**Hand-over after the visit: glass-working centre**

The customer is a machinery dealer who supplies mirror, furniture-glass and door-glass shops. He wants a CNC glass-working gantry centre that grinds, engraves and polishes grooves in the face of flat glass under running water. He will take 60 a year. His shops pay about €75,000, so our parts and labour must stay under €45,000.

**The work**
- Sheets up to 3,000 x 1,900 mm, 4 to 30 mm thick, up to 430 kg. The smallest pane is 450 x 900 mm.
- Grooves up to 6 mm deep, at any angle, anywhere on the sheet, within 0.2 mm of the programmed line.
- Nothing may grip the top face. The glass must stay held when someone hits the stop.
- The shops' wheels are 150 mm across, 25 mm wide, bore 22 mm, and allowed 50 m/s. They are used down to 140 mm. A wheel with its holder weighs up to 8 kg.
- A heavy cut takes 25 Nm at the wheel and pushes it up with 500 N.
- A job uses four wheels, changed without the operator.
- Rapid moves over the sheet at 25 m/min.

**The site**
- Floor space is 6,800 mm wide and 3,500 mm deep, with the controls and all movement inside it. Mass is limited to 5.5 t.
- Glass slides on from the front, off trolleys with a 700 mm deck.
- Supply is 380 V three-phase at 50 A, air at 7 bar, and mains water. Waste water goes through 50 mm hoses to a settling pit.
- The air is wet and full of glass slurry, two shifts a day.
- Electrics to IEC 60204-1. The shops put up their own fence.

**Our side**
We are a frame-welding and machining shop without a foundry. The laser takes sheets of 3,000 x 1,500 mm. The portal machine mills and grinds up to 5.5 x 3 m.

---

### What the glass and the wheel ask

A full 30 mm sheet weighs 3.0 x 1.9 x 0.03 x 2,500 = 428 kg, so the table carries 4.2 kN. A 150 mm wheel reaches 50 m/s at 6,370 rpm; I stop at 5,370, which gives 42 m/s. At 75 mm radius, 25 Nm drags 333 N along the groove, besides the 500 N upward.

### Which parts move

| Question | Option | At the brief's limits | Result |
|---|---|---|---|
| Long stroke | Table moves under a fixed bridge | 1,900 + 1,900 = 3,800 mm deep | Exceeds 3,500 |
| | Bridge on low rails | Rails in the slurry, tall moving legs | Out |
| | Bridge on raised side frames | Rails start 514 mm above the table | Chosen |
| Wheel drive | Motor on the wheel's shaft | 200 mm motor, 150 mm wheel: the motor hits the glass | Out |
| | Fixed motor, shaft through a steered bevel head | Body reaches 58 mm below the shaft | Chosen |
| Cross screw | Turning, 50 x 40 | 625 rpm; a plain 50 mm bar whirls near 750 even with rigid ends, and 80% of that is 600 | Too close |
| | Standing, with a driven nut | Only the nut turns | Chosen |
| Frame damping | Mineral filling | Adds about 1.7 t to 4.6 t | Exceeds 5.5 t |

### A bed that holds glass and drains slurry

Each side frame is a 220 mm wide box with 10 mm walls. Six 120 x 200 x 6 tubes join the two frames, and five of them carry the table bearers. A tube takes at most about a third of a full sheet, 1.4 kN, and sags about 0.4 mm, taken as simply supported over 4,160 mm (I = 2.0 x 10⁷ mm⁴). A spine on two middle legs props the four tubes above it; the front and rear ones lie beyond its ends.

The table is eight aluminium tiles of 750 x 950 mm, about 47 kg each, so a damaged one is replaced alone. Peel shims level them at 700 mm. The trough's front edge is at 650 mm, below the incoming glass.

Each tile is one vacuum zone with its own valve. Its sealing cord encloses 0.29 m², so 50 kPa of vacuum presses with 14.6 kN. At a wet friction of 0.2 that resists 2.9 kN, against 333 N of drag. A 450 x 900 pane covers the cord's 381 x 806 mm.

The trough floor is three bays of 1,387 x 2,612 mm, each cut from one sheet. Runners hold it 50 mm below the tubes, so that slurry can pass to the rear drains.

### A bridge that stays straight

The beam is a 200 x 400 x 12 box on rails 4,240 mm apart. With about 420 kg of saddle and head at mid-span it sags 4,120 x 4,240³ / (48 x 206,000 x 2.87 x 10⁸) = 0.11 mm.

One cross rail lies on top of the beam and one underneath, about 456 mm apart. Head weight and the 333 N drag, taken fore-and-aft, load the lower pair of blocks, the worse one, with (1,962 x 0.36 + 333 x 1.013) / 0.456 = 2.3 kN.

Each side has its own Y screw. With one screw, accelerating 1,200 kg at 1 m/s² would put 2.7 kNm of racking on blocks 250 mm apart.

### Force at each axis

The cost aim decides that Y, X and Z share one 7 Nm servo size, with belts setting the ratios. Force is torque x ratio x 2π / lead x 0.85. Moving masses are estimates.

| Axis | Needs | Has | Carried by |
|---|---|---|---|
| Y, two 40 x 20 screws, 2:1 | 1.2 kN at 1 m/s² + 0.3 kN cut | 7.4 kN | 41 kN screws |
| X, 50 x 40, 3:1 | 0.42 + 0.33 kN | 2.8 kN | 52 kN screw |
| Z, 32 x 10, 1:1 | 2.0 kN weight | 3.7 kN | 47 kN screw |
| C, 25:1 gearbox, 3:1 belt | 333 x 0.258 + 25 = 111 Nm | 150 Nm | 90 x 210 crossed roller bearing |
| Wheel, 38:34 | 25 Nm | 27.9 Nm before losses | 25 mm shaft, 9 MPa in torsion away from its keyways |

The Z brake holds 12 Nm against 3.1 Nm from the head's weight. It sits behind the belt, so the head drops if that tears. The slide needs spring-applied brakes that hold its 2.0 kN on the rails, closing at every stop and when a sensor finds the belt torn. This need is missed: the brakes' room beside the stop posts, the line that releases them and the sensor's place have to be worked out.

### Turning the wheel without turning its cables

The motor stays on the slide. Its belt drives a shaft down through a hollow quill to a 1:1 bevel pair, so the head can turn endlessly. A rotary union passes water, oil mist and release air into three drilled ways in the quill.

On the wheel shaft, a 40 mm bearing pair and a 25 mm tail bearing stand 162 mm apart. The 500 N push and 333 N drag combine to 600 N; 148 mm outside the pair, that loads it with about 1.15 kN, before the gear's own forces. An ISO 30 taper takes the holders. The 5 kN release cylinder works against 3 kN of disc springs.

Five acetal forks hold the spare wheels level by their holders' grooves, under a lid that keeps slurry off the wheels. The holders' tapers stick out more than 100 mm beyond its edge. The table sits 130 mm right of centre to leave them room.

### Materials and processes for 60 a year

| Pieces | Material | Process and what it asks |
|---|---|---|
| Frames, beam, saddle | S235 | Laser or saw, weld; bearers and Y rail seats ground in one setting |
| Trough | Stainless 304 | Laser, fold, weld tight |
| Tiles | 6061-T6 | Face, rout, anodise; straight 6 mm grooves |
| Bearing blocks, nut housings | C45 | Mill and bore |
| Quill | C45 | Turn, drill, nickel; cross drillings plugged |
| Wheel and input shafts | 42CrMo4 | Turn, nickel |
| Angle head bodies | 6061-T6 | Mill and bore, anodise |
| Head cover | ABS, 3 mm | Form over one mould, trim; 3° draft |
| Console, lid, hoods | DC01 | Laser, fold, powder coat |

Motors, guides, screws, bearings, gears, belts, pumps, bellows and controls are bought.

### Cables, water and stopping

Three energy chains with a 172 mm bend radius lead to the bridge, saddle and head; their thickest lines are 16 mm. Bellows cover the Y and X rails and screws; the Z rails and screw have only the plates in front and behind. The controls stand in a wheeled console, away from the spray.

The emergency stop closes the Z brake and calls a quick stop at once. Drive torque goes 1.5 s later. The vacuum pump is fed ahead of the contactor, so it keeps running.

### Building and servicing it

Weld and grind the bed, level it, then fit tiles and rack. Y drives, bridge, saddle, X screw and Z slide follow. The angle head is built on the bench and offered up under the slide; then come motor, chains, covers and console. Motors slide 12 mm inward for belt changes and 3 mm outward for tension. The X belt rings its screw, which must be drawn back to replace it.

### Check against the brief

- **Sheet size, 430 kg, smallest pane:** met. The tiles make 4 x 750 = 3,000 by 2 x 950 = 1,900 mm, a tube sags 0.4 mm under its share of the full sheet, and the smallest pane covers one cord.
- **Grooves anywhere, at any angle:** missed. Grooves parallel to the edges reach everywhere, with the head turned half round where needed. Grooves at 45° into the two right-hand corners stop about 250 mm short. At the left corners the release cylinder or the head block meets the rack's lid or a stored taper first. Question to the dealer: may these diagonals end short? A wider bed would need 250 x 0.707 = 177 mm more at the right alone, and the floor has only 6,800 - 6,760 = 40 mm to spare.
- **6 mm depth:** met; at full depth a 140 mm wheel leaves 70 - 58 - 6 = 6 mm between body and glass.
- **0.2 mm accuracy:** to be tested.
- **Wheel speed:** met, 42 m/s of the 50 allowed. Heat in the bevel gears is to be tested.
- **25 Nm at the wheel:** to be tested. The motor gives 25 Nm, and its 13 kW holds that only up to about 4,970 rpm. With equal pulleys the wheel would fall short by the losses in belt and gears. So the shaft's pulley has 38 teeth against the motor's 34: 25 x 38 / 34 = 27.9 Nm up to 4,970 x 34 / 38 = 4,450 rpm, or 35 m/s. Above that it falls to 23 Nm at the top of 42 m/s, so heavy cuts run at 35 m/s or less. Whether the losses stay under 27.9 - 25 = 2.9 Nm is to be measured.
- **500 N push, 8 kg wheel:** missed at the taper, to be tested elsewhere. Push and drag together tip the taper with 600 x 0.1075 = 65 Nm; 3 kN at its 15.9 mm radius gives 48 Nm, so the seat relies on its length. The springs must pull over 65 / 0.0159 = 4.1 kN, or about 4.2 kN once a worn wheel drags 25 / 0.07 = 357 N, and the release cylinder must grow with them. A pack of that pull has to be worked out for the wheel shaft, whose 18 mm bore runs through a tail of only 25 mm.
- **Four wheels, changed automatically:** met for room, with five places; missed after a restart. The shaft's dogs must meet the holder's slots, but with 38:34 teeth the motor's encoder leaves 19 possible angles. A sensor at the 38-tooth pulley must mark the drive shaft's turn. The forks hold the wheels' axis at 798 mm, so the head passes 798 - 58 - 700 = 40 mm above the table and clears 30 mm glass by 10 mm. With forks 20 mm lower, thick panes would have to lie about 200 mm in from the left. Only the lid's front rises with the forks, so that its cylinder still passes under the bridge.
- **25 m/min:** met by motor speed (2,500 rpm on Y, 1,875 on X, of 3,000). Not shown for whirl of the Y screws, which turn at 1,250 rpm: 80% of a plain 40 mm bar's limit over 2,190 mm is about 1,820 rpm with rigid ends, but 800 with hinged ones. It has to be worked out with the thread's root and the bearings' stiffness.
- **Floor space:** met. Running, the machine sweeps about 5,980 x 3,090 mm. When a console door swings open, the side door needs about 6,760 mm of width, and the front door about 3,470 mm of depth with the bridge at the rear. With the console 100 mm further out and 100 mm further forward, these would be 6,860 and 3,570 mm, too much both ways. The front door needs a stay at 150°, clear of the valve box: its hinges don't stop it, and at about 160° it would strike the box.
- **5.5 t:** met on an estimate of 4.6 t; to be weighed.
- **700 mm loading height, hose size:** met, with the tiles' top at 700 mm and drain spigots 50 mm across. The sealing cords stand 2 mm proud until the vacuum draws the glass down, so sliding glass over them is to be tested.
- **Supply:** met, 22 kW is about 39 A at a power factor of 0.85, under the 50 A breaker. The air unit is rated for 10 bar against the shop's 7, and a float valve fills the tank from the main. Whether the water pump's 30 l/min, shared with the vacuum pump, wets the wheel enough is to be tested.
- **Top face free, glass held at a stop:** met while mains power is on, missed in a power cut, when only a non-return valve keeps the vacuum. A reservoir between it and the tiles must hold the glass until the wheel stands; a leak test and the wheel's run-down time have to set its size.
- **Two wet shifts, IEC 60204-1:** missed at the Z rails, which have no bellows, and at the tapers in the rack, which the lid leaves bare; the rest is to be tested. The rails need bellows that reach below the saddle plate, as the blocks come within 6 mm of the rails' lower ends; what holds them down there has to be worked out. The tapers need a cover that has to be worked out too. A longer lid would strike the quill when open, and a soft apron of 110 mm on the lid's edge would then hang down to about 880 mm, while the wheel's top comes in at 980 mm. The fence's gate switch joins the emergency stop's two channels in series, on terminals that are delivered open, so that the machine doesn't start without it. Its cable takes the junction box's plugged M25 hole.
- **€45,000:** not costed; parts and labour have to be added up before release. Shared servos, welded plate, separate tiles, a stock spindle motor and the formed cover serve it.

The model below still lacks the Z rails' brakes with their belt sensor, the Z rails' bellows, the stronger taper springs with their cylinder, the vacuum reservoir, the tapers' cover, the front door's stay and the drive shaft's angle sensor, and must not be released without them.

Two weak spots remain. Unstretched, the X screw would sag about 10 mm as a plain 50 mm bar, so at mid-span its nut carries up to about 400 N sideways; the nut's life under that, and how far the screw must be stretched, have to be worked out. The trough floor has no fall, so settled sludge must be hosed out; its runners must be tapered to tip it toward the rear drains.

design.py (build123d, millimetres) builds the pieces and their assembly, and ends with product, the parts list, where each made piece names the folder of its shop programs. Its other words: bodies: what moves as one, the first standing still; joins: how the copies of a body hold; joints: a tree, each at 0 in the pose drawn; after: joints that move first; stops: copies that meet at the end of a range; loops: pins that close a linkage; couples: gears, screws, belts and cables; cables: drawn only; order: each copy with the way it comes from, and how far; show: about six seconds of the product at work; slings: cloth or cord fast to two bodies; carries: the load of its use; yearly: how many are made in a year; spec: the ratings, loads, sizes and flows of such a product; drives: what moves each axis; tools: tool points with their payload. Part 1 of 6:

FILE: design.py
"""CNC glass working gantry centre: a moving bridge over a fixed vacuum table, with a steered angle head."""
import math
from contextlib import contextmanager
from functools import cache

from build123d import *


# Bed. x = 0 is its middle, y = 0 the front of its legs.
BED_L, SIDE_X, SIDE_W, WALL, TOP_Z, TOP_T = 2200, 2190, 220, 10, 1160, 20
INNER_X, OUTER_X, WALL_TOP = SIDE_X - SIDE_W // 2, SIDE_X + SIDE_W // 2, TOP_Z - TOP_T
SOLE_Z, FOOT_T, LEG_L, KNEE_Y, KNEE_Z, LEVEL_Y, PAD_T = 10, 20, 280, 325, 260, 70, 8
LEG_Z = SOLE_Z + FOOT_T
RIB_YS = (505, 1100, 1695)
CROSS_W, CROSS_H, CROSS_WALL, CROSS_Z = 120, 200, 6, 456
CROSS_TOP = CROSS_Z + CROSS_H
BEARER_YS = [60 + 445 * k for k in range(5)]
SPINE_W, SPINE_H, SPINE_Y, MID_SOLE_Z, LEG_WINDOW = 180, 100, 215, 30, (65, 24, 146)
SHEET, STOUT = 2, 5
RUNNER_T, RUNNER_H, RUNNER_XS = 6, 50, (85, 650, 1250, 1850)
FLOOR_Z = CROSS_Z - RUNNER_H - SHEET
TROUGH_Y, TROUGH_Z, TROUGH_H, TROUGH_LIP, BAY = -250, 390, 260, 44, 2 * INNER_X / 3
DRAIN = (500, BED_L + 100)
TILE_W, TILE_L, TILE_T, TABLE_X, BEARER_T, TILE_SHIM = 750, 950, 24.5, 130, 17.5, 2
GROOVE_W, GROOVE_DEEP, GROOVE_XS, GROOVE_YS = 6, 4, (-187.5, 187.5), range(-400, 401, 160)
TILE_XS, TILE_COLUMNS, TILE_PORT = [(k - 1.5) * TILE_W for k in range(4)], (-300, 0, 300), (0, 240)

# Guides by size: rail width and height, height over the block, block width, length and steel length, its holes along and across, their thread
GUIDE = {35: (34, 29, 48, 100, 112, 80, 62, 82, 10), 30: (28, 26, 45, 60, 97, 70, 40, 40, 8)}
RAIL_PITCH, RAIL_SINK = 80, 12
# Ball nuts by screw: body, length, flange, its thickness, flats, holes across and up
BALL_NUT = {40: (63, 100, 93, 14, 70, 68, 39), 32: (50, 90, 80, 12, 62, 46, 46)}
SCREW_H, BLOCK_L, PAIR_W, HOUSING_L, PULLEY_SEAT = 40, 40, 30, 58, 66
NIP = 0.6  # an outer ring stands so far out of its housing, so that its cap clamps even a pair that is 0.5 under width
BELT_PITCH, BELT_W, WIDE_BELT, BELT_LAND, BELT_BACK, PULLEY_HUB, PULLEY_RIM, PULLEY_GAP = 8, 20, 30, 0.7, 1.5, 10, 2.5, 16  # HTD 8M
BELT_SLACK, BELT_TAKE_UP = 12, 3  # a motor slides so far in to let its belt over the flanges, and so far out to tighten it
KEYS = {22: (6, 6, 3.5), 25: (8, 7, 4), 28: (8, 7, 4), 30: (8, 7, 4), 75: (20, 12, 7.5), 90: (25, 14, 9)}  # DIN 6885 by shaft: width, height, depth in the shaft
SERVO_W, SERVO_PILOT, SERVO_SHAFT, SERVO_FLANGE = 130, 110, 22, 12
POST_T, BUFFER_L, SWITCH_TAIL = 30, 30, 34
# Stop posts by axis: width, height, the buffer's height, the switch's height and its thread
POSTS = {"X": (45, 86, 70, 30, 30), "Y": (45, 118, 60, 98, 30), "Z": (40, 76, 60, 30, 18)}

# Y axis
# The limit switches trip 25 before the buffers, and between them the head runs from y = -5 to 1905, over the whole table.
Y_STROKE, Y_MID, Y_ENDS, Y_RAIL_X, Y_SCREW_X, Y_RAIL_L, Y_SEAT_T = 1960, 1225, (-167, 2490), 2120, 2240, 2360, 54
Y_SPAN, Y_SCREW_END, Y_NUT, BLOCK_SHIM = 2190, 2150, -130, 1.5
Y_SCREW_Z = TOP_Z + BLOCK_SHIM + SCREW_H
CARRIAGE_Y, CARRIAGE_L, CARRIAGE_T, Y_BLOCKS, FRAME_T = 935, 376, 24, (-125, 125), 3
CARRIAGE_Z = TOP_Z + Y_SEAT_T + GUIDE[35][2]
Y_STOP = Y_STROKE // 2 + CARRIAGE_L // 2 + BUFFER_L
BELLOWS_X, BELLOWS_W, BELLOWS_H, HOOD_X, HOOD_TOP, HOOD_SKIRT = 2182, 326, 210, 2350, 1418, -90
TOP_XS = [BELLOWS_X - SIDE_X + side * (BELLOWS_W / 2 + 3) for side in (-1, 1)]
OIL_PORT, TOP_BRACKET_X, TOP_BRACKET_T, Y_GUARD_D = (180, 133), 106, 8, 105

# Bridge and X axis
BEAM_Y, BEAM_Z, BEAM_W, BEAM_H, BEAM_WALL, BEAM_HALF, BEAM_END = 1020, 1500, 200, 400, 12, 2113, 2133
COVER_X, COVER_TOP, COVER_BACK = 2010, 222, 148
BEAM_FOOT_T = BEAM_Z - BEAM_H // 2 - CARRIAGE_Z - CARRIAGE_T
X_STROKE, HEAD_X, X_SCREW_Z, X_RAIL_L, X_SEAT_T, X_BLOCKS, BRACKET_T = 3320, 30, 1850, 4000, 14, (-120, 120), 25
LOWER_BELLOWS_W, LOWER_BELLOWS_H, LOWER_BELLOWS_GAP = 130, 60, 3

# Saddle, from the X screw's axis
SADDLE_HALF, SADDLE_FRONT, SADDLE_BACK, SADDLE_REAR, SADDLE_TOP, CHEEK_T = 190, -134, -110, 395, 170, 12
DECK_Z, DECK_T, SHELF_Z, ROOF_Z, PLATE_T = -88, 19, -612, 95, 10
DECK_TOP, DECK_HALF, ROOF_TOP = DECK_Z + DECK_T, SADDLE_HALF - CHEEK_T, ROOF_Z + PLATE_T
X_HOUSING, X_PULLEY = (-65, -20), 10
Z_RAIL_X, Z_RAIL_L, Z_RAIL_MID, Z_SEAT_T, Z_TOP_BEARING, Z_SPAN = 140, 860, -340, 34, 45, 495
Z_SCREW_Y, Z_POST_X = SADDLE_FRONT - SCREW_H, 76
# A new wheel stands 1 above the table at z = -14, and one worn to 140 at -19; the control's soft limit follows the wheel's size.
# The limit switches trip at -21 and 298, 5 before the buffers. Holders are changed at Z_CHANGE.
Z_RANGE, Z_CHANGE = [-26, 303], 8

# Head, from the spindle's axis on top of the base plate
HEAD_Y, HEAD_Z, SLIDE_FRONT, SLIDE_BACK, SLIDE_HALF, SLIDE_H, BASE_T = 660, 1050, 123, 147, 220.5, 810, 29
Z_BLOCKS, Z_NUT, Z_LUG = (110, 520), 440, 650
SHELL_HALF, SHELL_FRONT, SHELL_H, SHELL_FACET, SHELL_R, SHELL_T, SHELL_DRAFT = 225, -180, 925, 90, 230, 3, 3
SHELL_NOTCH = [(-128, 0), (-128, 138), (-168, 138), (-168, 274), (-134, 274), (-134, 355), (-96, 355), (-96, 430)]
SHELL_OPENING, WINDOW_Z, WINDOW_D, GAUGE_Z = (60, 835), 378, 130, 107
MOTOR_R, MOTOR_L, MOTOR_Z, MOTOR_SHELF_T = 100, 315, 330, 15
MOTOR_PILOT, MOTOR_SHAFT, DRIVE_SHAFT, SHELF_BACK_T, SHELF_XS, SHELF_DROP, SHELF_RIB_XS = 110, 28, 25, 12, (-70, 215), 105, (-60, 75)
SPINDLE_PULLEY_Z = MOTOR_Z + MOTOR_SHELF_T + 2
C_PULLEY_Z, C_BEARING_Z, C_BEARING_W, C_BEARING_D = 51, -50, 25, 210
C_POST_L = C_PULLEY_Z + PULLEY_GAP - PLATE_T
QUILL_R, QUILL_H, QUILL_STEM, QUILL_SPIGOT, QUILL_KEY, QUILL_RECESS = 159, 135, 90, 108, (88, 128), 9
# Ways through the union and the quill: their angle, the radius of their port in the head block, their level in the union and the x of their inlet
WAYS = {"water": (15, 130, 18, -20), "mist": (135, 104, 42, 0), "air": (225, 104, 66, 18)}
WAY_R, WAY_D, WAY_Z, UNION_H, UNION_INLET_Y, RING_SEAT = 35, 11, 16, 84, -74, 19
# Angle head, from the point where its two shafts cross
APEX_Z, BODY_X, BODY_HALF, BODY_TOP, BLOCK_TOP, BLOCK_X, BLOCK_HALF = 790, (-125, 58), 58, 85, 180, (-135, 150), 88
GEAR_TEETH, GEAR_MODULE, GEAR_FRONT, GEAR_BACK, JOURNAL, SHOULDER, NOSE, WHEEL_SEAT = 28, 3, 32, 55, 95, 125, 150, 245
GEAR_THREAD = (30, 1.5, GEAR_FRONT - 8, GEAR_FRONT + 2)
COUPLING_Z, COUPLING_HUB, COUPLING_JAW, MIST_JET, EXHAUST = 163, 18, 14, (-37, 37), (20, -34)

# Tool rack, chains and console
RACK_Y, RACK_L, LID_PIVOT, LID_EYE, LID_ANCHOR, LID_CYLINDER_Y = 100, 1890, (-1920, 980), (70, 50), (-65, 220), 1340
LID_LINE, LID_STROKE, LID_SWING = [(-15, 0), (-15, 25), (200, -48), (305, -145)], 40, 27.5
FORK_X, FORK_YS, FORK_T = -1640, [400 + 250 * k for k in range(5)], 20
HOLDER_GROOVE, HOLDER_NECK, HOLDER_FLATS = (213, 213 + FORK_T + 0.2), 44, 34
LINK_H, CHAIN_R, TRAY_Y, TRAY_Z, Y_CHAIN_X, X_CHAIN_Y, X_TRAY_Z, Z_CHAIN_X = 50, 172, 375, 1090, 2468, 1340, 1505, -95
ARM_Y, ARM_Z, OILER_X = 1170, 1538, -343
ARM_EARTH, BED_EARTH = (-200, -10), (1150, 660)
DESK_W, DESK_D, DESK_H, CASTOR_H, SILL_H, LEDGE_Y, LEDGE_Z, SLOPE_FOOT, SLOPE_TOP_Y = 700, 960, 1198, 112, 104, -85, 753, (130, 816), 380
SLOPE = math.atan2(DESK_H - SLOPE_FOOT[1], SLOPE_TOP_Y - SLOPE_FOOT[0])
WALL_PORTS, WALL_PORT_Z, RIB_PORTS, TOP_PORT_X, SADDLE_PORT, TRAY_PORT, ARM_PORT = (715, 1395, 1600), 580, (170, 440, 710), 2166, (105, 121), 1620, (160, 40)  # cable ways
BOARD_W, BOARD_L, BOARD_T, BOARD_TERMINAL_X, BOARD_EDGE, BOARD_BRAKE = 140, 90, 1.6, 33, 38, (-63, -22)

CLEAR = {3: 3.4, 4: 4.5, 5: 5.5, 6: 6.6, 8: 9, 10: 11, 12: 13.5}
HEAD_D = {3: 5.5, 4: 7, 5: 8.5, 6: 10, 8: 13, 10: 16, 12: 18}
CLINCH, WASHER_T = {4: (5.4, 7.9, 2), 5: (6.4, 8.7, 2), 6: (8.7, 11, 4)}, {6: 3, 8: 1.6, 10: 2}  # clinch nuts: shank, body, height
PANEL_HOLE = 22.3  # IEC 60947-5-1
UP, DOWN, RIGHT, LEFT, BACK, FRONT = (0, 0, 1), (0, 0, -1), (1, 0, 0), (-1, 0, 0), (0, 1, 0), (0, -1, 0)
CENTRE, CUT = [(0, 0)], Mode.SUBTRACT


def grid(us, vs):
    return [(u, v) for u in us for v in vs]


def four(across, up, about=(0, 0)):
    return grid((about[0] - across / 2, about[0] + across / 2), (about[1] - up / 2, about[1] + up / 2))


def polar(r, angle):
    return r * math.cos(math.radians(angle)), r * math.sin(math.radians(angle))


def circle_of(count, d, start=0):
    return [polar(d / 2, start + 360 * k / count) for k in range(count)]


def shifted(spots, by):
    return [(u + by[0], v + by[1]) for u, v in spots]


def rail_holes(length):
    count = (length - 20) // RAIL_PITCH + 1
    return [((k - (count - 1) / 2) * RAIL_PITCH, 0) for k in range(count)]


def pitch_r(teeth):
    return teeth * BELT_PITCH / (2 * math.pi)


def centres(small, large, teeth):
    """Distance between two pulleys in a belt of so many teeth."""
    free = (teeth - (small + large) / 2) * BELT_PITCH
    return (free + math.sqrt(free ** 2 - 8 * (pitch_r(large) - pitch_r(small)) ** 2)) / 4


# Belt stages: teeth of the motor's pulley, of the driven pulley and of the belt
Y_STAGE, X_STAGE, Z_STAGE, C_STAGE, SPINDLE_STAGE = (22, 44, 75), (22, 66, 125), (22, 22, 110), (22, 66, 82), (34, 38, 87)
Y_MOTOR_Z = Y_SCREW_Z - math.sqrt(centres(*Y_STAGE) ** 2 - (Y_SCREW_X - SIDE_X) ** 2)
X_MOTOR = (math.sqrt(centres(*X_STAGE) ** 2 - 5 ** 2), 5)
Z_MOTOR = (-85, Z_SCREW_Y + math.sqrt(centres(*Z_STAGE) ** 2 - 85 ** 2))
C_MOTOR, SPINDLE_MOTOR = (-centres(*C_STAGE), 0), (centres(*SPINDLE_STAGE), 0)

# Hole patterns that two pieces share
FOOT_COVER_HOLES, MOTOR_PLATE_HOLES, SERVO_HOLES = [(0, 12), (0, 158)], four(170, 100), circle_of(4, 145, 45)
TILE_HOLES = [spot for spot in grid(TILE_COLUMNS, (-445, 0, 445)) if spot != (0, 0)]  # all outside the sealing cord
BLOCK_HOLES, BLOCK_CAP_HOLES, HOUSING_HOLES = four(86, 20, (0, BLOCK_L / 2)), four(54, 54), four(94, 36)
END_PLATE_HOLES, GUARD_HOLES = grid((-120, 100), [-TOP_T / 2]), grid((-50, 50), [-115])
Y_GUIDE_HOLES = [p for y in Y_BLOCKS for p in four(GUIDE[35][7], GUIDE[35][6], (0, y))]
X_GUIDE_HOLES = [p for x in X_BLOCKS for p in four(*GUIDE[35][6:8], (x, 0))]
Z_GUIDE_HOLES = [p for spot in grid((-Z_RAIL_X, Z_RAIL_X), Z_BLOCKS) for p in four(*GUIDE[30][6:8], spot)]
BEAM_FOOT_HOLES, FRAME_HOLES = grid([55], (-50, 50)) + grid([120], (-130, 130)), grid((-50, 205), [CARRIAGE_T / 2])
Y_HOUSING_HOLES, HOOD_LUG_Y, HOOD_LUG_XS = shifted(HOUSING_HOLES, (Y_SCREW_X - Y_RAIL_X, Y_NUT)), CARRIAGE_L / 2 - 10, (70, 150)
COVER_HOLES = grid((-98, 1), [132])
BRACKET_HOLES, SHELF_HOLES = four(130, 46, (0, -194)), grid((-90, -30, 30, 90), [SHELF_Z - DECK_T / 2])
X_HOUSING_HOLES, X_CAP_HOLES = four(24, 116, (sum(X_HOUSING) / 2, 0)), circle_of(4, 122, 45)
X_MOTOR_FOOT_HOLES = grid([X_PULLEY - PULLEY_GAP + 6], (X_MOTOR[0] - 25, X_MOTOR[0] + 25))
ROOF_YS, Z_GUARD_HOLES, Z_CAP_HOLES = (-80, 110, 240), grid((-163, 73), (-60, 60)), grid((85, 125), [SADDLE_BACK - 12])
BASE_HOLES, MOTOR_SHELF_HOLES = grid((-190, -115, 115, 150), [SLIDE_BACK - 12]), grid((-35, 30, 92), (245, 280))
SPINDLE_MOTOR_HOLES, FLANGE_BEARING_HOLES, UNION_HOLES = shifted(circle_of(4, 165, 45), SPINDLE_MOTOR), four(70, 70), [polar(30, angle) for angle in (75, 180, 315)]
PORTS = {name: polar(r, angle) for name, (angle, r, *_) in WAYS.items()}
UNION_Z = APEX_Z + BLOCK_TOP + QUILL_H - HEAD_Z
UNION_STAY = (0, UNION_Z + UNION_H / 2)
C_OUTER_HOLES, C_INNER_HOLES, C_POST_HOLES, REDUCER_HOLES = circle_of(12, 187, 15), circle_of(12, 112), four(80, 140), four(72, 72)
SEAL_CAP_HOLES, REAR_CAP_HOLES, CYLINDER_HOLES = circle_of(4, 86, 45), circle_of(4, 104, 45), circle_of(4, 82, 20)
QUILL_HOLES, BODY_HOLES, SPLASH_HOLES = four(200, 146), grid((-105, 44), (-47, 47)), [(50, 115), (-60, 115)]
SHELL_HOLES, WINDOW_HOLES = {-1: (60, 470, 780), 1: (470, 780)}, circle_of(4, 148, 45)
FORK_HOLES, LUG_HOLES = grid((-30, 30), [20]), grid([20], (-45, 45))
VALVE_PANEL_HOLES, VALVES = four(280, 340), grid((-48, 48), range(-90, 121, 70))
TANK_HOLES, AIR_UNIT_HOLES, BOX_HOLES, PUMP_HOLES = grid((40, 540), [335]), grid((30, 170), [-45]), four(500, 330), four(160, 300)
TANK_AT, JUNCTION_AT, OILER_HOLES = (20, 385), (1200, 900), grid((-65, 65), [0])
SERVICE_HOLES = shifted(TANK_HOLES, TANK_AT) + shifted(BOX_HOLES, JUNCTION_AT)
BUTTONS, SCREEN, SCREEN_HOLES = grid((520, 620), (370, 298, 226, 154)), (265, 240), four(330, 280)
CASTORS, BOARD_HOLES = grid((100, 600), (90, 870)), grid((5 - BOARD_W / 2, 0, BOARD_W / 2 - 5), (5 - BOARD_L / 2, BOARD_L / 2 - 5))
FAN, EXIT_FILTER, FILTER_CUT, ISOLATOR, ISOLATOR_HOLES = (530, 330), (530, 990), 223, (530, 660), four(48, 48)  # in the console's back
FILTER_HOLES = four(238, 238)
# Switchgear on the console's mounting plate: width, height, depth, and where each stands
GEAR = {"Servo drive": (80, 190, 180, [(440 + 95 * k, 960) for k in range(5)]), "Spindle inverter": (210, 330, 200, [(780, 600)]),
        "Numerical control": (220, 150, 70, [(380, 700)]), "Power supply": (115, 215, 50, [(590, 640)]), "Main breaker": (75, 110, 80, [(280, 230)]),
        "Line filter": (90, 220, 90, [(400, 240)]), "Contactor": (75, 120, 120, [(520, 230)]), "Safety relay": (45, 100, 115, [(620, 230)]),
        "Braking resistor": (70, 260, 60, [(820, 235)]), "Branch breakers": (140, 90, 70, [(560, 425)]), "Power terminals": (90, 170, 50, [(715, 235)]),
        "Signal terminals": (70, 160, 50, [(268, 520)])}
TRUNK_D, CONDUIT_D, GEAR_X, BOARD_AT, EARTH_AT = 24, 34, 42, (385, 500), (280, 335)


# Features. An outline or a spot lies across its axis: (y, z) for "X", (x, z) for "Y", (x, y) for "Z".
def across(axis, level):
    return {"X": Plane.YZ.offset(level), "Y": Plane.XZ.offset(-level), "Z": Plane.XY.offset(level)}[axis]


def along(axis):
    return {"X": RIGHT, "Y": BACK, "Z": UP}[axis]


def outline(plane, corners):
    """A closed sketch through corners (u, v) or (u, v, radius)."""
    with BuildSketch(plane) as sketch:
        with BuildLine():
            Polyline([c[:2] for c in corners], close=True)
        make_face()
        for u, v, radius in (c for c in corners if len(c) == 3 and c[2]):
            fillet(sketch.vertices().sort_by_distance((u, v, 0))[0], radius)
    return sketch.sketch


def rect(u0, u1, v0, v1, radius=0):
    return [(u0, v0, radius), (u1, v0, radius), (u1, v1, radius), (u0, v1, radius)]


def square(width, height, radius=0, about=(0, 0)):
    return rect(about[0] - width / 2, about[0] + width / 2, about[1] - height / 2, about[1] + height / 2, radius)


def prism(axis, corners, start, end, mode=Mode.ADD):
    extrude(outline(across(axis, start), corners), amount=end - start, dir=along(axis), mode=mode)


def block(x0, x1, y0, y1, z0, z1, mode=Mode.ADD):
    prism("Z", rect(x0, x1, y0, y1), z0, z1, mode)


def bosses(axis, spots, d, start, end, mode=Mode.ADD):
    with BuildSketch(across(axis, start)) as sketch:
        with Locations(*spots):
            Circle(d / 2)
    extrude(sketch.sketch, amount=end - start, dir=along(axis), mode=mode)


def holes(axis, spots, d, start, end):
    bosses(axis, spots, d, start, end, CUT)


def counterbores(axis, spots, thread, face, seat, far):
    holes(axis, spots, CLEAR[thread], face, far)
    holes(axis, spots, HEAD_D[thread] + 1, face, seat)


def belt_slots(axis, spots, d, angle, start, end):
    """Slots that run the belt's slack from each spot at this angle, and its take-up the other way."""
    with BuildSketch(across(axis, start)) as sketch:
        with Locations(*shifted(spots, polar((BELT_SLACK - BELT_TAKE_UP) / 2, angle))):
            SlotCenterToCenter(BELT_SLACK + BELT_TAKE_UP, d, rotation=angle)
    extrude(sketch.sketch, amount=end - start, dir=along(axis), mode=CUT)


def drilling(mouth, way, d, depth):
    """A drilled way, its depth taken to the drill's point."""
    plane = Plane(mouth, z_dir=way)
    revolve(plane.location * outline(Plane.XZ, [(0, 0), (d / 2, 0), (d / 2, depth - 0.3 * d), (0, depth)]), Axis(mouth, way), mode=CUT)


def turned(profile, mode=Mode.ADD):
    """A profile of (radius, z), revolved about z."""
    revolve(outline(Plane.XZ, profile), Axis.Z, mode=mode)


def box_tube(axis, width, height, wall, start, end):
    prism(axis, square(width, height, 2 * wall), start, end)
    prism(axis, square(width - 2 * wall, height - 2 * wall, wall), start, end, CUT)


def sheet_section(line, t):
    """The section of a sheet that lies to the left of a line; a corner's third number is its inside radius, else 1.5 t."""
    points = [Vector(*c[:2]) for c in line]
    ways = [(b - a).normalized() for a, b in zip(points, points[1:])]
    near, far = [], []
    for corner, point, a, b in zip(line, points, [ways[0], *ways], [*ways, ways[-1]]):
        other = point + Vector(-a.Y - b.Y, a.X + b.X) * (t / (1 + a.dot(b)))
        inside, turn = corner[2] if len(corner) == 3 else 1.5 * t, a.cross(b).Z
        radii = (0, 0) if abs(turn) < 1e-9 else (inside + t, inside) if turn > 0 else (inside, inside + t)
        near.append((point.X, point.Y, radii[0]))
        far.append((other.X, other.Y, radii[1]))
    return near + far[::-1]


def folded(axis, line, t, start, end):
    prism(axis, sheet_section(line, t), start, end)


def pan(corners, depth, t):
    """A sheet on z = 0 whose flat has these corners, anticlockwise, with a flange turned up outside each edge."""
    prism("Z", corners, 0, t)
    for a, b in zip(corners, corners[1:] + corners[:1]):
        edge = Vector(*a) - Vector(*b)
        way = edge.normalized()
        plane = Plane(Vector(*b) + way * t, x_dir=(-way.Y, way.X, 0), z_dir=way)
        extrude(outline(plane, sheet_section([(-t / 2, 0), (2.5 * t, 0), (2.5 * t, depth)], t)), amount=edge.length - 2 * t, dir=way)


# The list of pieces: each function enters its piece under its own name.
PIECES = {}
STEEL, DC01, STAINLESS, ALUMINIUM, C45, SHAFT_STEEL = "mild steel S235", "steel DC01", "stainless steel 304", "aluminium 6061-T6", "steel C45", "alloy steel 42CrMo4"
DARK, SLATE, WHITE, GREY, ORANGE, BRUSHED = "#2c2f35 paint", "#454b55 paint", "#e6eaee paint", "#96969c paint", "#dc4a28 paint", "stainless steel"


def entered(entry):
    def enter(function):
        folder = function.__name__.removeprefix("make_")
        PIECES[folder.replace("_", " ").capitalize()] = entry if "bought" in entry else {"folder": folder, **entry}
        return cache(function)
    return enter


def made(material, finish, **more):
    return entered({"material": material, "finish": finish, **more})


def bought(name, material, finish, grams, **more):
    return entered({"bought": name, "material": material, "finish": finish, "grams": grams, **more})


def thread(male, d, pitch, start, end, spots=CENTRE, axis="Z"):
    return [{"male": male, "d": d, "pitch": pitch, "from": list(across(axis, start).from_local_coords(s)), "to": list(across(axis, end).from_local_coords(s))} for s in spots]


# ---- Bed
@made(STEEL, DARK)
def make_side_wall():
    with BuildPart() as part:
        prism("X", [(WALL, LEG_Z), (LEG_L, LEG_Z), (KNEE_Y, KNEE_Z, 8), (BED_L - KNEE_Y, KNEE_Z, 8), (BED_L - LEG_L, LEG_Z), (BED_L - WALL, LEG_Z), (BED_L - WALL, WALL_TOP), (WALL, WALL_TOP)], -WALL / 2, WALL / 2)
        holes("X", grid(WALL_PORTS, [WALL_PORT_Z]), 80, -WALL / 2, WALL / 2)
    return part.part


@made(STEEL, DARK)
def make_service_wall():  # the outer right wall, which carries the tank and the junction box
    with BuildPart() as part:
        add(make_side_wall())
        holes("X", SERVICE_HOLES, 8, -WALL / 2, WALL / 2)
        holes("X", [BED_EARTH], 6, -WALL / 2, WALL / 2)
    return part.part


def wall_ring(bore):
    with BuildPart() as part:
        turned([(bore / 2, -7), (43, -7), (43, -WALL / 2), (40, -WALL / 2), (40, WALL / 2), (43, WALL / 2), (43, 7), (bore / 2, 7)])
    return part.part


@bought("edge grommet for an 80 hole in 10 plate, bore 74", "rubber EPDM", "black rubber", 16)
def make_wall_grommet():
    with BuildPart() as part:
        add(wall_ring(74))
    return part.part


@bought("blanking grommet for an 80 hole in 10 plate", "rubber EPDM", "black rubber", 40)
def make_wall_plug():
    with BuildPart() as part:
        add(wall_ring(0))
    return part.part


@made(STEEL, DARK)
def make_frame_end():
    with BuildPart() as part:
        prism("Y", rect(-SIDE_W / 2, SIDE_W / 2, 0, WALL_TOP - LEG_Z), 0, WALL)
        prism("Y", rect(-75, 75, 24, 146, 10), 0, WALL, CUT)  # reaches the levelling bolt
        prism("Y", square(140, 140 + BELT_SLACK, 6, (0, Y_MOTOR_Z - LEG_Z + BELT_SLACK / 2)), 0, WALL, CUT)  # passes the Y motor or the hoses
        holes("Y", FOOT_COVER_HOLES + shifted(GUARD_HOLES, (0, Y_MOTOR_Z - LEG_Z)), 5, 0, WALL)
        holes("Y", shifted(MOTOR_PLATE_HOLES, (0, Y_MOTOR_Z - LEG_Z)), 8, 0, WALL)
    return part.part


@made(STEEL, DARK)
def make_frame_floor():
    with BuildPart() as part:
        folded("X", [(LEG_L, LEG_Z), (KNEE_Y, KNEE_Z), (BED_L - KNEE_Y, KNEE_Z), (BED_L - LEG_L, LEG_Z)], 6, WALL - SIDE_W / 2, SIDE_W / 2 - WALL)
        holes("Z", grid([0], (800, 1400)), 20, KNEE_Z, KNEE_Z + 6)  # lets spray out
    return part.part


@made(STEEL, DARK)
def make_frame_rib():
    with BuildPart() as part:
        prism("Y", rect(WALL - SIDE_W / 2, SIDE_W / 2 - WALL, 0, WALL_TOP - KNEE_Z - 6), -WALL / 2, WALL / 2)
        holes("Y", grid([0], RIB_PORTS), 110, -WALL / 2, WALL / 2)
    return part.part


@made(STEEL, DARK)
def make_foot_plate():
    with BuildPart() as part:
        prism("Z", rect(-SIDE_W / 2 - 3, SIDE_W / 2 + 3, -3, LEG_L + 5, 3), 0, FOOT_T)
        holes("Z", [(0, LEVEL_Y)], 20, 0, FOOT_T)
    return part.part


@made(STEEL, SLATE)
def make_frame_top():
    with BuildPart() as part:
        block(*TOP_XS, *Y_ENDS, -TOP_T, 0)
        prism("Z", rect(-25, 115, BED_L + 10, BED_L + Y_GUARD_D - 5, 8), -TOP_T, 0, CUT)  # the belt comes up through it
        for y in (Y_SCREW_END, Y_SCREW_END - Y_SPAN - BLOCK_L):
            holes("Z", shifted(BLOCK_HOLES, (Y_SCREW_X - SIDE_X, y)), 8, -TOP_T, 0)
        holes("Z", [(TOP_PORT_X - SIDE_X, WALL_PORTS[1])], 24, -TOP_T, 0)
        for end, y in zip((-1, 1), Y_ENDS):
            holes("Y", END_PLATE_HOLES, 6, y, y - end * 18)
    return part.part


@made(STEEL, DARK)
def make_top_bracket():  # carries the frame top behind the leg, and closes the belt guard's side
    with BuildPart() as part:
        reach = Y_ENDS[1] - BED_L - 10
        prism("X", [(0, 0), (reach, 0), (reach, -25), (Y_GUARD_D + 5, -200), (0, -200)], -TOP_BRACKET_T / 2, TOP_BRACKET_T / 2)
    return part.part


@made(STEEL, SLATE)
def make_cross_beam():
    with BuildPart() as part:
        box_tube("X", CROSS_W, CROSS_H, CROSS_WALL, -INNER_X, INNER_X)
        holes("Z", grid((-2000, 2000), [0]), 10, -CROSS_H / 2, 0)  # vents
    return part.part


@made(STAINLESS, BRUSHED)
def make_floor_runner():  # hangs the floor clear under the cross beams, so that the slurry runs to the drains
    with BuildPart() as part:
        prism("X", rect(0, BED_L, 0, RUNNER_H), -RUNNER_T / 2, RUNNER_T / 2)
    return part.part


@made(STAINLESS, BRUSHED)
def make_drain_spigot():  # takes a 50 hose to the shop's settling pit
    with BuildPart() as part:
        turned(rect(23, 25, -50, 0))
    return part.part


@made(STEEL, DARK)
def make_table_bearer():
    with BuildPart() as part:
        block(-2 * TILE_W, 2 * TILE_W, -45, 45, 0, BEARER_T)
        holes("Z", grid([x + u for x in TILE_XS for u in TILE_COLUMNS], (-30, 30)), 8, 0, BEARER_T)
    return part.part


@bought("laminated shim washer 8.4 x 30 x 2, peels in layers of 0.05", "stainless steel", BRUSHED, 10)
def make_tile_shim():  # peeled until a dial gauge on the head reads the tile level
    with BuildPart() as part:
        turned(rect(4.2, 15, 0, TILE_SHIM))
    return part.part


@made(STEEL, DARK)
def make_spine():
    with BuildPart() as part:
        box_tube("Y", SPINE_W, SPINE_H, CROSS_WALL, 0, BED_L - 2 * SPINE_Y)
    return part.part


@made(STEEL, DARK)
def make_middle_leg():
    with BuildPart() as part:
        box_tube("Z", SPINE_W, SPINE_H, CROSS_WALL, 0, FLOOR_Z - SPINE_H - MID_SOLE_Z - FOOT_T)
        holes("Y", FOOT_COVER_HOLES, 5, -SPINE_H / 2, 0)
        prism("Y", rect(-LEG_WINDOW[0], *LEG_WINDOW, 10), -SPINE_H / 2, 0, CUT)
    return part.part


@made(STEEL, DARK)
def make_middle_foot():
    with BuildPart() as part:
        prism("Z", square(SPINE_W + 4, SPINE_H + 4, 6), 0, FOOT_T)
        holes("Z", CENTRE, 20, 0, FOOT_T)
    return part.part


@made(STEEL, DARK)
def make_outer_gusset():
    with BuildPart() as part:
        prism("Y", [(0, 0), (0, -255), (10, -255), (320, -10), (320, 0)], -WALL / 2, WALL / 2)
    return part.part


@made(STEEL, DARK)
def make_inner_gusset():
    with BuildPart() as part:
        prism("Y", [(0, 0), (0, -360), (10, -360), (440, -10), (440, 0)], -WALL / 2, WALL / 2)
    return part.part


@made(DC01, ORANGE)
def make_foot_cover():
    with BuildPart() as part:
        prism("Y", rect(-88, 88, 1, 176, 3), -SHEET, 0)
        holes("Y", FOOT_COVER_HOLES, CLEAR[5], -SHEET, 0)
    return part.part


@made(C45, "blackened steel")
def make_levelling_pad():
    with BuildPart() as part:
        turned([(0, 0), (49, 0), (49, PAD_T - 1), (48, PAD_T), (10.5, PAD_T), (10.5, PAD_T - 2), (0, PAD_T - 2)])
    return part.part


@entered({"bought": "ISO4017 M20x70"})
def make_levelling_bolt():
    with BuildPart() as part:
        prism("Z", circle_of(6, 34.6), 0, 12.5)
        bosses("Z", CENTRE, 20, -70, 0)
    return part.part


# ---- Trough and table
@made(STAINLESS, BRUSHED)
def make_trough_floor():
    with BuildPart() as part:
        edge = TROUGH_Y + TROUGH_LIP
        block(-BAY / 2, BAY / 2, edge, BED_L - edge, 0, SHEET)
        holes("Z", [DRAIN], 46, 0, SHEET)
    return part.part


@made(STAINLESS, BRUSHED)
def make_trough_panel():
    with BuildPart() as part:
        folded("X", [(0, 0), (TROUGH_LIP, 0), (TROUGH_LIP, TROUGH_H), (0, TROUGH_H)], SHEET, -BAY / 2, BAY / 2)
    return part.part


@made(STAINLESS, BRUSHED)
def make_trough_rib():
    with BuildPart() as part:
        box_tube("Z", 70, 40, SHEET, 5, TROUGH_H - 5)
    return part.part


@made(STAINLESS, DARK)
def make_trough_end():
    with BuildPart() as part:
        prism("X", rect(0, -TROUGH_Y, 0, TROUGH_H, 2), -SHEET / 2, SHEET / 2)
    return part.part


@made(STAINLESS, BRUSHED)
def make_splash_panel():
    with BuildPart() as part:
        pan([(-173, -120), (173, -120), (173, 120), (-173, 120)], 30, SHEET)
    return part.part


@made(STAINLESS, BRUSHED)
def make_column_cover():
    with BuildPart() as part:
        folded("X", [(0, -385), (0, 94), (-40, 94)], SHEET, -SIDE_W / 2, SIDE_W / 2 - 1)
        holes("Y", MOTOR_PLATE_HOLES, CLEAR[8], -SHEET, 0)
    return part.part


@made(ALUMINIUM, "#9d99a3 anodised aluminium")
def make_table_tile():
    with BuildPart() as part:
        prism("Z", square(TILE_W - 0.4, TILE_L - 0.4), 0, TILE_T)
        for x in GROOVE_XS:  # the grooves spread the vacuum and take the sealing cord
            prism("Z", square(GROOVE_W, TILE_L, 0, (x, 0)), TILE_T - GROOVE_DEEP, TILE_T, CUT)
        for y in GROOVE_YS:
            prism("Z", square(TILE_W, GROOVE_W, 0, (0, y)), TILE_T - GROOVE_DEEP, TILE_T, CUT)
        counterbores("Z", TILE_HOLES, 8, TILE_T, TILE_T - 10, 0)
        holes("Z", [TILE_PORT], 12, 0, TILE_T)
    return part.part


@bought("closed-cell sealing cord 6 x 6, endless, 2350 long", "foam", "#6f6b73 plastic", 14)
def make_sealing_cord():  # the glass squeezes it by a third
    with BuildPart() as part:
        for grow, mode in ((GROOVE_W, Mode.ADD), (-GROOVE_W, CUT)):
            prism("Z", square(2 * GROOVE_XS[1] + grow, 2 * GROOVE_YS[-1] + grow), 0, GROOVE_W, mode)
    return part.part


def push_in(tube):
    with BuildPart() as part:
        prism("Z", circle_of(6, 19), 0, 20)
        bosses("Z", CENTRE, 12, -10, 0)
        turned([(0, -10), (tube / 2 - 1, -10), (tube / 2 - 1, 4), (tube / 2, 4), (tube / 2, 20), (0, 20)], CUT)
    return part.part


def screw_in(name, grams):
    return bought(name, "brass", "nickel", grams, threads=thread(True, 12, 1.75, 0, -10))


@screw_in("push-in fitting M12 with sealing ring, for 10 mm tube", 22)
def make_hose_fitting():
    return push_in(10)


@screw_in("push-in fitting M12 with sealing ring, for 6 mm tube", 30)
def make_air_fitting():
    return push_in(6)


# ---- Guides, screws, bearings, motors and belts that the axes share
def rail_seat(length, width, height, rail_length):
    with BuildPart() as part:
        prism("Z", square(length, width), 0, height)
        holes("Z", rail_holes(rail_length), 8, height, max(height - 22, 0))
    return part.part


def rail_section(size, play=0):
    w, h = GUIDE[size][0] / 2 + play, GUIDE[size][1]
    side = [(w, 0), (w, 0.45 * h + play), (w - 4, 0.58 * h + play), (w - 4, 0.68 * h - play), (w, 0.8 * h - play), (w, h + play)]
    return side + [(-y, z) for y, z in side[::-1]]


def rail(size, length):
    with BuildPart() as part:
        prism("X", rail_section(size), -length / 2, length / 2)
        counterbores("Z", rail_holes(length), 8, GUIDE[size][1], GUIDE[size][1] - RAIL_SINK, 0)
    return part.part


def guide_block(size):
    with BuildPart() as part:
        height, width, length, steel, pitch_x, pitch_y, tap = GUIDE[size][2:]
        prism("Z", square(length, min(width, 68) - 2), 7, height - 2)
        prism("Z", square(steel, width), height - 18, height)
        prism("X", rail_section(size, 0.05), -length, length, CUT)
        holes("Z", four(pitch_x, pitch_y), tap, height, height - 15)
    return part.part


def guide(size, length, grams=None):
    name = f"profile rail {size} with two self-oiling carriages, {length} long"
    if grams:
        return bought(name, "bearing steel", "ground steel", grams)
    height, tap = GUIDE[size][2], GUIDE[size][8]
    return bought(name, "bearing steel", "ground steel", {35: 1560, 30: 880}[size], threads=thread(False, tap, {10: 1.5, 8: 1.25}[tap], height, height - 15, four(*GUIDE[size][6:8])))


def keyed_end(start, end, d=SERVO_SHAFT):
    width, height, depth = KEYS[d]
    bosses("Z", CENTRE, d, start, end)
    block(0, d / 2 + height - depth, -width / 2, width / 2, end - 36, end - 4)


def keyway(d, start, end):
    width, _, depth = KEYS[d]
    with BuildSketch(across("X", d / 2 - depth)) as sketch:
        with Locations((0, (start + end) / 2)):
            SlotOverall(end - start, width, rotation=90)
    extrude(sketch.sketch, amount=depth + 1, mode=CUT)


def hub_keyway(bore, start, end):
    width, height, depth = KEYS[bore]
    block(0, bore / 2 + height - depth + 0.3, -width / 2, width / 2, start, end, CUT)


def parallel_key(d, length):
    with BuildPart() as part:
        width, height, _ = KEYS[d]
        with BuildSketch(Plane.YZ):
            SlotOverall(length, width, rotation=90)
        extrude(amount=height)
    return part.part


@bought("parallel key DIN 6885 A 6 x 6 x 18", "steel", "bright steel", 5)
def make_key():
    return parallel_key(SERVO_SHAFT, 18)


@bought("parallel key DIN 6885 A 8 x 7 x 18", "steel", "bright steel", 7)
def make_shaft_key():
    return parallel_key(DRIVE_SHAFT, 18)


@bought("parallel key DIN 6885 A 25 x 14 x 40", "steel", "bright steel", 95)
def make_quill_key():
    return parallel_key(QUILL_STEM, QUILL_KEY[1] - QUILL_KEY[0])


def ball_screw(d, span):  # z = 0 at the inner face of the driven end's bearing block
    with BuildPart() as part:
        turned([(0, -span - 58), (12.5, -span - 58), (12.5, -span - 10), (15.9, -span - 10), (15.9, -span), (d / 2, -span), (d / 2, 0), (15.9, 0), (15.9, 10), (12.5, 10), (12.5, PULLEY_SEAT), (0, PULLEY_SEAT)])
        bosses("Z", CENTRE, SERVO_SHAFT, PULLEY_SEAT, PULLEY_SEAT + 37)
        keyway(SERVO_SHAFT, PULLEY_SEAT + 11, PULLEY_SEAT + 29)
    return part.part


def screw_ends(span):
    return thread(True, 25, 1.5, BLOCK_L - 2, PULLEY_SEAT) + thread(True, 25, 1.5, -span - BLOCK_L + 2, -span - 58)


def ball_nut(d):
    with BuildPart() as part:
        body, length, flange, thick, flats, pitch_x, pitch_y = BALL_NUT[d]
        turned([(d / 2 + 0.03, thick - length), (body / 2 - 0.02, thick - length), (body / 2 - 0.02, 0), (flange / 2, 0), (flange / 2, thick), (d / 2 + 0.03, thick)])
        prism("Z", square(flange + 2, flats), -length, length, Mode.INTERSECT)
        holes("Z", four(pitch_x, pitch_y), CLEAR[8], 0, thick)
    return part.part


def lead_in(d, z, way=-1):
    """Chamfers the mouth of a bore on the z axis."""
    turned([(0, z), (d / 2 + 0.5, z), (d / 2, z + way * 0.5), (0, z + way * 0.5)], CUT)


def nut_housing(d, half, reach):  # the bore runs along z, the foot lies at y = reach
    with BuildPart() as part:
        block(-half, half, -37, reach, -HOUSING_L, 0)
        holes("Z", CENTRE, BALL_NUT[d][0], -HOUSING_L, 0)
        lead_in(BALL_NUT[d][0], 0)
        holes("Z", four(*BALL_NUT[d][5:]), 8, 0, -20)
        holes("Y", shifted(HOUSING_HOLES, (0, -HOUSING_L / 2)), 8, reach, reach - 18)
    return part.part


@made(C45, "blackened steel")
def make_bearing_block():
    with BuildPart() as part:
        block(-55, 55, -SCREW_H, 36, 0, BLOCK_L - NIP)
        holes("Z", CENTRE, 44, 0, BLOCK_L)
        holes("Z", CENTRE, 52, BLOCK_L - PAIR_W, BLOCK_L)  # H7, for a 7205 pair
        lead_in(52, BLOCK_L - NIP)
        holes("Z", BLOCK_CAP_HOLES, 5, BLOCK_L, BLOCK_L - 15)
        counterbores("Y", BLOCK_HOLES, 8, 36, 26, -SCREW_H)
    return part.part


@made(STAINLESS, BRUSHED)
def make_block_shim():  # picked from a set of thicknesses to bring the screw level with its rail
    with BuildPart() as part:
        prism("Y", rect(-55, 55, 0, BLOCK_L, 2), -SCREW_H - BLOCK_SHIM, -SCREW_H)
        holes("Y", BLOCK_HOLES, CLEAR[8], -SCREW_H - BLOCK_SHIM, -SCREW_H)
    return part.part


@made(STEEL, "blackened steel")
def make_bearing_cap():
    with BuildPart() as part:
        prism("Z", square(70, 70, 6), 0, 6)
        holes("Z", CENTRE, 44, 0, 6)
        holes("Z", BLOCK_CAP_HOLES, CLEAR[5], 0, 6)
    return part.part


def race(face_d, track_d, width):
    """One ring of a bearing; the rolling elements are drawn as a ridge on the inner ring."""
    r = track_d / 2 + (0.03 if face_d > track_d else 0)
    turned([(face_d / 2, 0), (r, 0), (r, width / 2 - 3), (r + 3, width / 2), (r, width / 2 + 3), (r, width), (face_d / 2, width)])


def ring(face_d, track_d, width):
    with BuildPart() as part:
        race(face_d, track_d, width)
    return part.part


def bearing(name, grams, **more):
    return bought(name, "bearing steel", "ground steel", grams, **more)


@bearing("angular contact ball bearing pair 7205 DB, 25 x 52 x 30", 160)
def make_screw_bearing_outer():
    return ring(52, 36, PAIR_W)


@bearing("angular contact ball bearing pair 7205 DB, 25 x 52 x 30", 100)
def make_screw_bearing_inner():
    return ring(25, 36, PAIR_W)


def slotted_nut(d, nose, outside, height):
    with BuildPart() as part:
        turned([(d / 2, 0), (nose / 2, 0), (outside / 2, 2), (outside / 2, height), (d / 2, height)])
        for spot in circle_of(4, outside):
            prism("Z", square(5, 5, 0, spot), 0, height, CUT)
    return part.part


@bought("precision lock nut M25x1.5", "steel", "blackened steel", 80, threads=thread(False, 25, 1.5, 0, 14))
def make_screw_lock_nut():
    return slotted_nut(25, 33, 40, 14)


@bought("lock nut KM6, M30x1.5", "steel", "blackened steel", 43, threads=thread(False, 30, 1.5, 0, 7))
def make_shaft_lock_nut():
    return slotted_nut(30, 38, 45, 7)


@bought("precision lock nut M75x2", "steel", "blackened steel", 240, threads=thread(False, 75, 2, 0, 14))
def make_x_lock_nut():
    return slotted_nut(75, 85, 92, 14)


def rotor_core(d, length, shaft, play=0, mode=Mode.ADD):
    """What turns inside a bought drive, behind its face at z = 0."""
    turned([(0, 5), (shaft / 2 + play, 5), (shaft / 2 + play, play - 25), (d / 2 + play, play - 25), (d / 2 + play, -length - play), (0, -length - play)], mode)


def octagon(width, corner):
    a, b = width / 2, width / 2 - corner
    return [(a, -b), (a, b), (b, a), (-b, a), (-a, b), (-a, -b), (-b, -a), (b, -a)]


def servo(length):
    with BuildPart() as part:
        prism("Z", square(SERVO_W, SERVO_W, 8), -SERVO_FLANGE, 0)
        bosses("Z", CENTRE, SERVO_PILOT, 0, 5)
        prism("Z", octagon(SERVO_W, 39), 35 - length, -SERVO_FLANGE)
        bosses("Z", CENTRE, 84, -length, 35 - length)  # encoder
        bosses("Y", grid((-18, 18), [18 - length]), 24, 0, 60)  # power and feedback sockets
        holes("Z", SERVO_HOLES, CLEAR[8], -SERVO_FLANGE, 0)
        rotor_core(66, 110, 25, 0.04, CUT)
    return part.part


def servo_shaft():
    with BuildPart() as part:
        rotor_core(66, 110, 25)
        bosses("Z", CENTRE, 25, 0, PULLEY_GAP)
        keyed_end(PULLEY_GAP, 55)
    return part.part


SERVO, BRAKE_SERVO = (f"AC servo motor 130 flange, 400 V 1.5 kW, 7 Nm, 21 Nm peak, 3000 rpm, 17-bit absolute encoder{more}" for more in ("", ", 24 V brake 12 Nm"))


@bought(SERVO, "aluminium", "black paint", 6000)
def make_servo_stator():
    return servo(168)


@bought(SERVO, "steel", "bright steel", 2000)
def make_servo_rotor():
    return servo_shaft()


@bought(BRAKE_SERVO, "aluminium", "black paint", 7800)
def make_brake_servo_stator():
    return servo(225)


@bought(BRAKE_SERVO, "steel", "bright steel", 2200)
def make_brake_servo_rotor():
    return servo_shaft()


def pulley_length(width=BELT_W):
    return PULLEY_HUB + width + 2 * PULLEY_RIM


def pulley(teeth, bore, width=BELT_W):
    with BuildPart() as part:
        r, hub, length = pitch_r(teeth) - BELT_LAND, bore / 2 + 11, pulley_length(width)
        low, high = PULLEY_HUB + 1.5, length - 1.5
        turned([(bore / 2, 0), (hub, 0), (hub, PULLEY_HUB), (r + 3, PULLEY_HUB), (r + 3, low), (r, low), (r, high), (r + 3, high), (r + 3, length), (bore / 2, length)])
        holes("Z", circle_of(teeth, 2 * r - 1.6, 180 / teeth), 5.2, low, high)
        hub_keyway(bore, 0, length)
        holes("Y", [(0, 5)], 6, 0, hub)
    return part.part


def timing_pulley(teeth, bore, grams, width=BELT_W):
    return bought(f"timing pulley HTD 8M, {teeth} teeth, {width} mm belt, bore {bore}, keyway", "steel", "blackened steel", grams, threads=thread(False, 6, 1, bore / 2, bore / 2 + 11, [(0, 5)], "Y"))


@timing_pulley(22, SERVO_SHAFT, 450)
def make_motor_pulley():
    return pulley(22, SERVO_SHAFT)


@timing_pulley(Y_STAGE[1], SERVO_SHAFT, 1750)
def make_y_pulley():
    return pulley(Y_STAGE[1], SERVO_SHAFT)


@timing_pulley(X_STAGE[1], 75, 3400)
def make_x_pulley():
    return pulley(X_STAGE[1], 75)


@timing_pulley(C_STAGE[0], SERVO_SHAFT, 600, WIDE_BELT)
def make_c_motor_pulley():
    return pulley(C_STAGE[0], SERVO_SHAFT, WIDE_BELT)


@timing_pulley(C_STAGE[1], QUILL_STEM, 4250, WIDE_BELT)
def make_c_pulley():
    return pulley(C_STAGE[1], QUILL_STEM, WIDE_BELT)


@timing_pulley(SPINDLE_STAGE[0], MOTOR_SHAFT, 1400, WIDE_BELT)
def make_spindle_motor_pulley():
    return pulley(SPINDLE_STAGE[0], MOTOR_SHAFT, WIDE_BELT)


@timing_pulley(SPINDLE_STAGE[1], DRIVE_SHAFT, 1800, WIDE_BELT)
def make_spindle_pulley():
    return pulley(SPINDLE_STAGE[1], DRIVE_SHAFT, WIDE_BELT)


@entered({"bought": "ISO4026 M6x10"})
def make_set_screw():
    with BuildPart() as part:
        turned([(0, 0), (3, 0), (3, -9), (2, -10), (0, -10)])
        prism("Z", circle_of(6, 3.5), -3.5, 0, CUT)
    return part.part


def belt(small, large, teeth, width=BELT_W):  # the driven pulley stands at the origin, the motor's on +x; drawn without its teeth
    with BuildPart() as part:
        span = centres(small, large, teeth)
        lean = math.asin((pitch_r(large) - pitch_r(small)) / span)
        for grow, mode in ((BELT_BACK, Mode.ADD), (-BELT_LAND, CUT)):
            big, little = pitch_r(large) + grow, pitch_r(small) + grow
            a, b = (big * math.sin(lean), big * math.cos(lean)), (span + little * math.sin(lean), little * math.cos(lean))
            with BuildSketch():
                with BuildLine():
                    Line(a, b)
                    ThreePointArc(b, (span + little, 0), (b[0], -b[1]))
                    Line((b[0], -b[1]), (a[0], -a[1]))
                    ThreePointArc((a[0], -a[1]), (-big, 0), a)
                make_face()
            extrude(amount=width / 2, both=True, mode=mode)
    return part.part


def timing_belt(stage, width=BELT_W):
    return bought(f"timing belt HTD 8M, {width} wide, endless, {stage[2] * BELT_PITCH} long, {stage[2]} teeth", "rubber", "black rubber", stage[2] * width // BELT_W, flexible=True)


@timing_belt(Y_STAGE)
def make_y_belt():
    return belt(*Y_STAGE)


@timing_belt(X_STAGE)
def make_x_belt():
    return belt(*X_STAGE)


@timing_belt(Z_STAGE)
def make_z_belt():
    return belt(*Z_STAGE)


@timing_belt(C_STAGE, WIDE_BELT)
def make_c_belt():
    return belt(*C_STAGE, WIDE_BELT)


@timing_belt(SPINDLE_STAGE, WIDE_BELT)
def make_spindle_belt():
    return belt(*SPINDLE_STAGE, WIDE_BELT)


def post_for(axis):
    with BuildPart() as part:
        width, height, buffer_h, switch_h, switch_d = POSTS[axis]
        block(-POST_T, 0, -width / 2, width / 2, 0, height)
        holes("X", [(0, buffer_h)], 8, -POST_T, 0)
        holes("X", [(0, switch_h)], switch_d, -POST_T, 0)
    return part.part


@made(STEEL, DARK)
def make_stop_post():
    return post_for("Z")


@made(STEEL, DARK)
def make_x_stop_post():
    return post_for("X")


@made(STEEL, DARK)
def make_y_stop_post():
    return post_for("Y")


def stop_buffer(tip_r):
    with BuildPart() as part:
        turned([(0, -16), (4, -16), (4, 0), (15, 0), (tip_r, BUFFER_L, 3), (0, BUFFER_L)])
    return part.part


@bought("polyurethane buffer 30 x 30 with M8 stud, 12 of stroke", "TPU", "black rubber", 35, threads=thread(True, 8, 1.25, 0, -16))
def make_buffer():
    return stop_buffer(13)


@bought("hard polyurethane buffer 30 x 30 with M8 stud, 4 of stroke at 11 kN", "TPU", "black rubber", 38, threads=thread(True, 8, 1.25, 0, -16))
def make_z_buffer():
    return stop_buffer(15)


@bought("inductive limit switch M18x1 with lock nut, 24 V PNP, 20 mm range", "brass", "nickel", 55, threads=thread(True, 18, 1, -SWITCH_TAIL, 15))
def make_limit_switch():  # on Z: trips 5 before the buffer is met
    with BuildPart() as part:
        bosses("Z", CENTRE, 18, -SWITCH_TAIL, 15)
        prism("Z", circle_of(6, 27), 0, 4)
    return part.part


@bought("inductive limit switch M30x1.5 with lock nut, 24 V PNP, 40 mm range", "brass", "nickel", 140, threads=thread(True, 30, 1.5, -SWITCH_TAIL, 12))
def make_long_range_switch():  # on X and Y: trips 22 or more before the buffer is met, which is their way to stop from full speed
    with BuildPart() as part:
        bosses("Z", CENTRE, 30, -SWITCH_TAIL, 12)
        prism("Z", circle_of(6, 41.5), 0, 5)
    return part.part

def flat_bellows(width, height, fold, length, folds, rail_z=None):
    """An open-bottomed run of pleats along x. On a rail, every eighth pleat has a PVC stiffener that clips into the rail's grooves and slides in them."""
    with BuildPart() as part:
        sections = []
        for k in range(2 * folds + 1):
            w, h, t = width / 2 - fold * (k % 2), height - fold * (k % 2), 1
            sections.append(Wire.make_polygon([(length * k / (2 * folds), y, z) for y, z in [(-w, 0), (-w, h), (w, h), (w, 0), (w - t, 0), (w - t, h - t), (t - w, h - t), (t - w, 0)]]))
        add(Solid.make_loft(sections, ruled=True))
        if rail_z is not None:
            jaw = [(y, z + rail_z) for y, z in rail_section(35, 0.2) if y > 0 and z + rail_z > 1]
            half = [(width / 2 - 0.9, height - 0.9), (width / 2 - 0.9, 0.5), (jaw[0][0], 0.5), *jaw]
            for k in range(4, folds, 8):
                prism("X", half + [(-y, z) for y, z in half[::-1]], length * k / folds - 0.3, length * k / folds + 0.3)
    return part.part


def bellows(name, grams):
    return bought(f"coated fabric bellows, {name}", "fabric", "black fabric", grams)


# ---- Y axis
Y_SCREW = "ball screw and nut 40 x 20, thread 2190 long, 41 kN"


@made(STEEL, "ground steel")
def make_y_rail_seat():
    return rail_seat(2 * (Y_STOP + POST_T + 8), 60, Y_SEAT_T, Y_RAIL_L)


@guide(35, Y_RAIL_L, 14300)
def make_y_rail():
    return rail(35, Y_RAIL_L)


@guide(35, Y_RAIL_L)
def make_y_guide_block():
    return guide_block(35)


@bought(Y_SCREW, "bearing steel", "bright steel", 20500, threads=screw_ends(Y_SPAN))
def make_y_ball_screw():
    return ball_screw(40, Y_SPAN)


@bought(Y_SCREW, "bearing steel", "grey steel", 1700)
def make_y_ball_nut():
    return ball_nut(40)


@made(C45, "blackened steel")
def make_y_nut_housing():
    return nut_housing(40, 58, CARRIAGE_Z - Y_SCREW_Z)


def servo_seat(axis, spot, start, end):
    holes(axis, [spot], SERVO_PILOT + 0.5, start, end)
    holes(axis, shifted(SERVO_HOLES, spot), 8, start, end)


@made(STEEL, DARK)
def make_y_motor_plate():
    with BuildPart() as part:
        prism("Y", square(200, 160, 6), 0, PLATE_T)
        servo_seat("Y", (0, 0), 0, PLATE_T)
        belt_slots("Y", MOTOR_PLATE_HOLES, CLEAR[8], -90, 0, PLATE_T)
    return part.part


@made(DC01, DARK)
def make_y_belt_guard():
    with BuildPart() as part:
        half = TOP_BRACKET_X - TOP_BRACKET_T / 2 - 1
        folded("X", [(SHEET, -130), (SHEET, -95), (Y_GUARD_D, -95), (Y_GUARD_D, 94)], SHEET, -half, half)
        holes("Y", GUARD_HOLES, CLEAR[5], 0, SHEET)
    return part.part


@made(STEEL, DARK)
def make_carriage_plate():  # x = 0 over the rail
    with BuildPart() as part:
        block(-60, 215, -CARRIAGE_L / 2, CARRIAGE_L / 2, 0, CARRIAGE_T)
        counterbores("Z", Y_GUIDE_HOLES, 10, CARRIAGE_T, 13, 0)
        counterbores("Z", [(x, side * y) for x, y in Y_HOUSING_HOLES for side in (-1, 1)], 8, CARRIAGE_T, 13, 0)  # for either side of the machine
        holes("Z", BEAM_FOOT_HOLES, 12, 0, CARRIAGE_T)
        for end in (-1, 1):
            holes("Y", FRAME_HOLES, 6, end * CARRIAGE_L / 2, end * (CARRIAGE_L / 2 - 16))
    return part.part
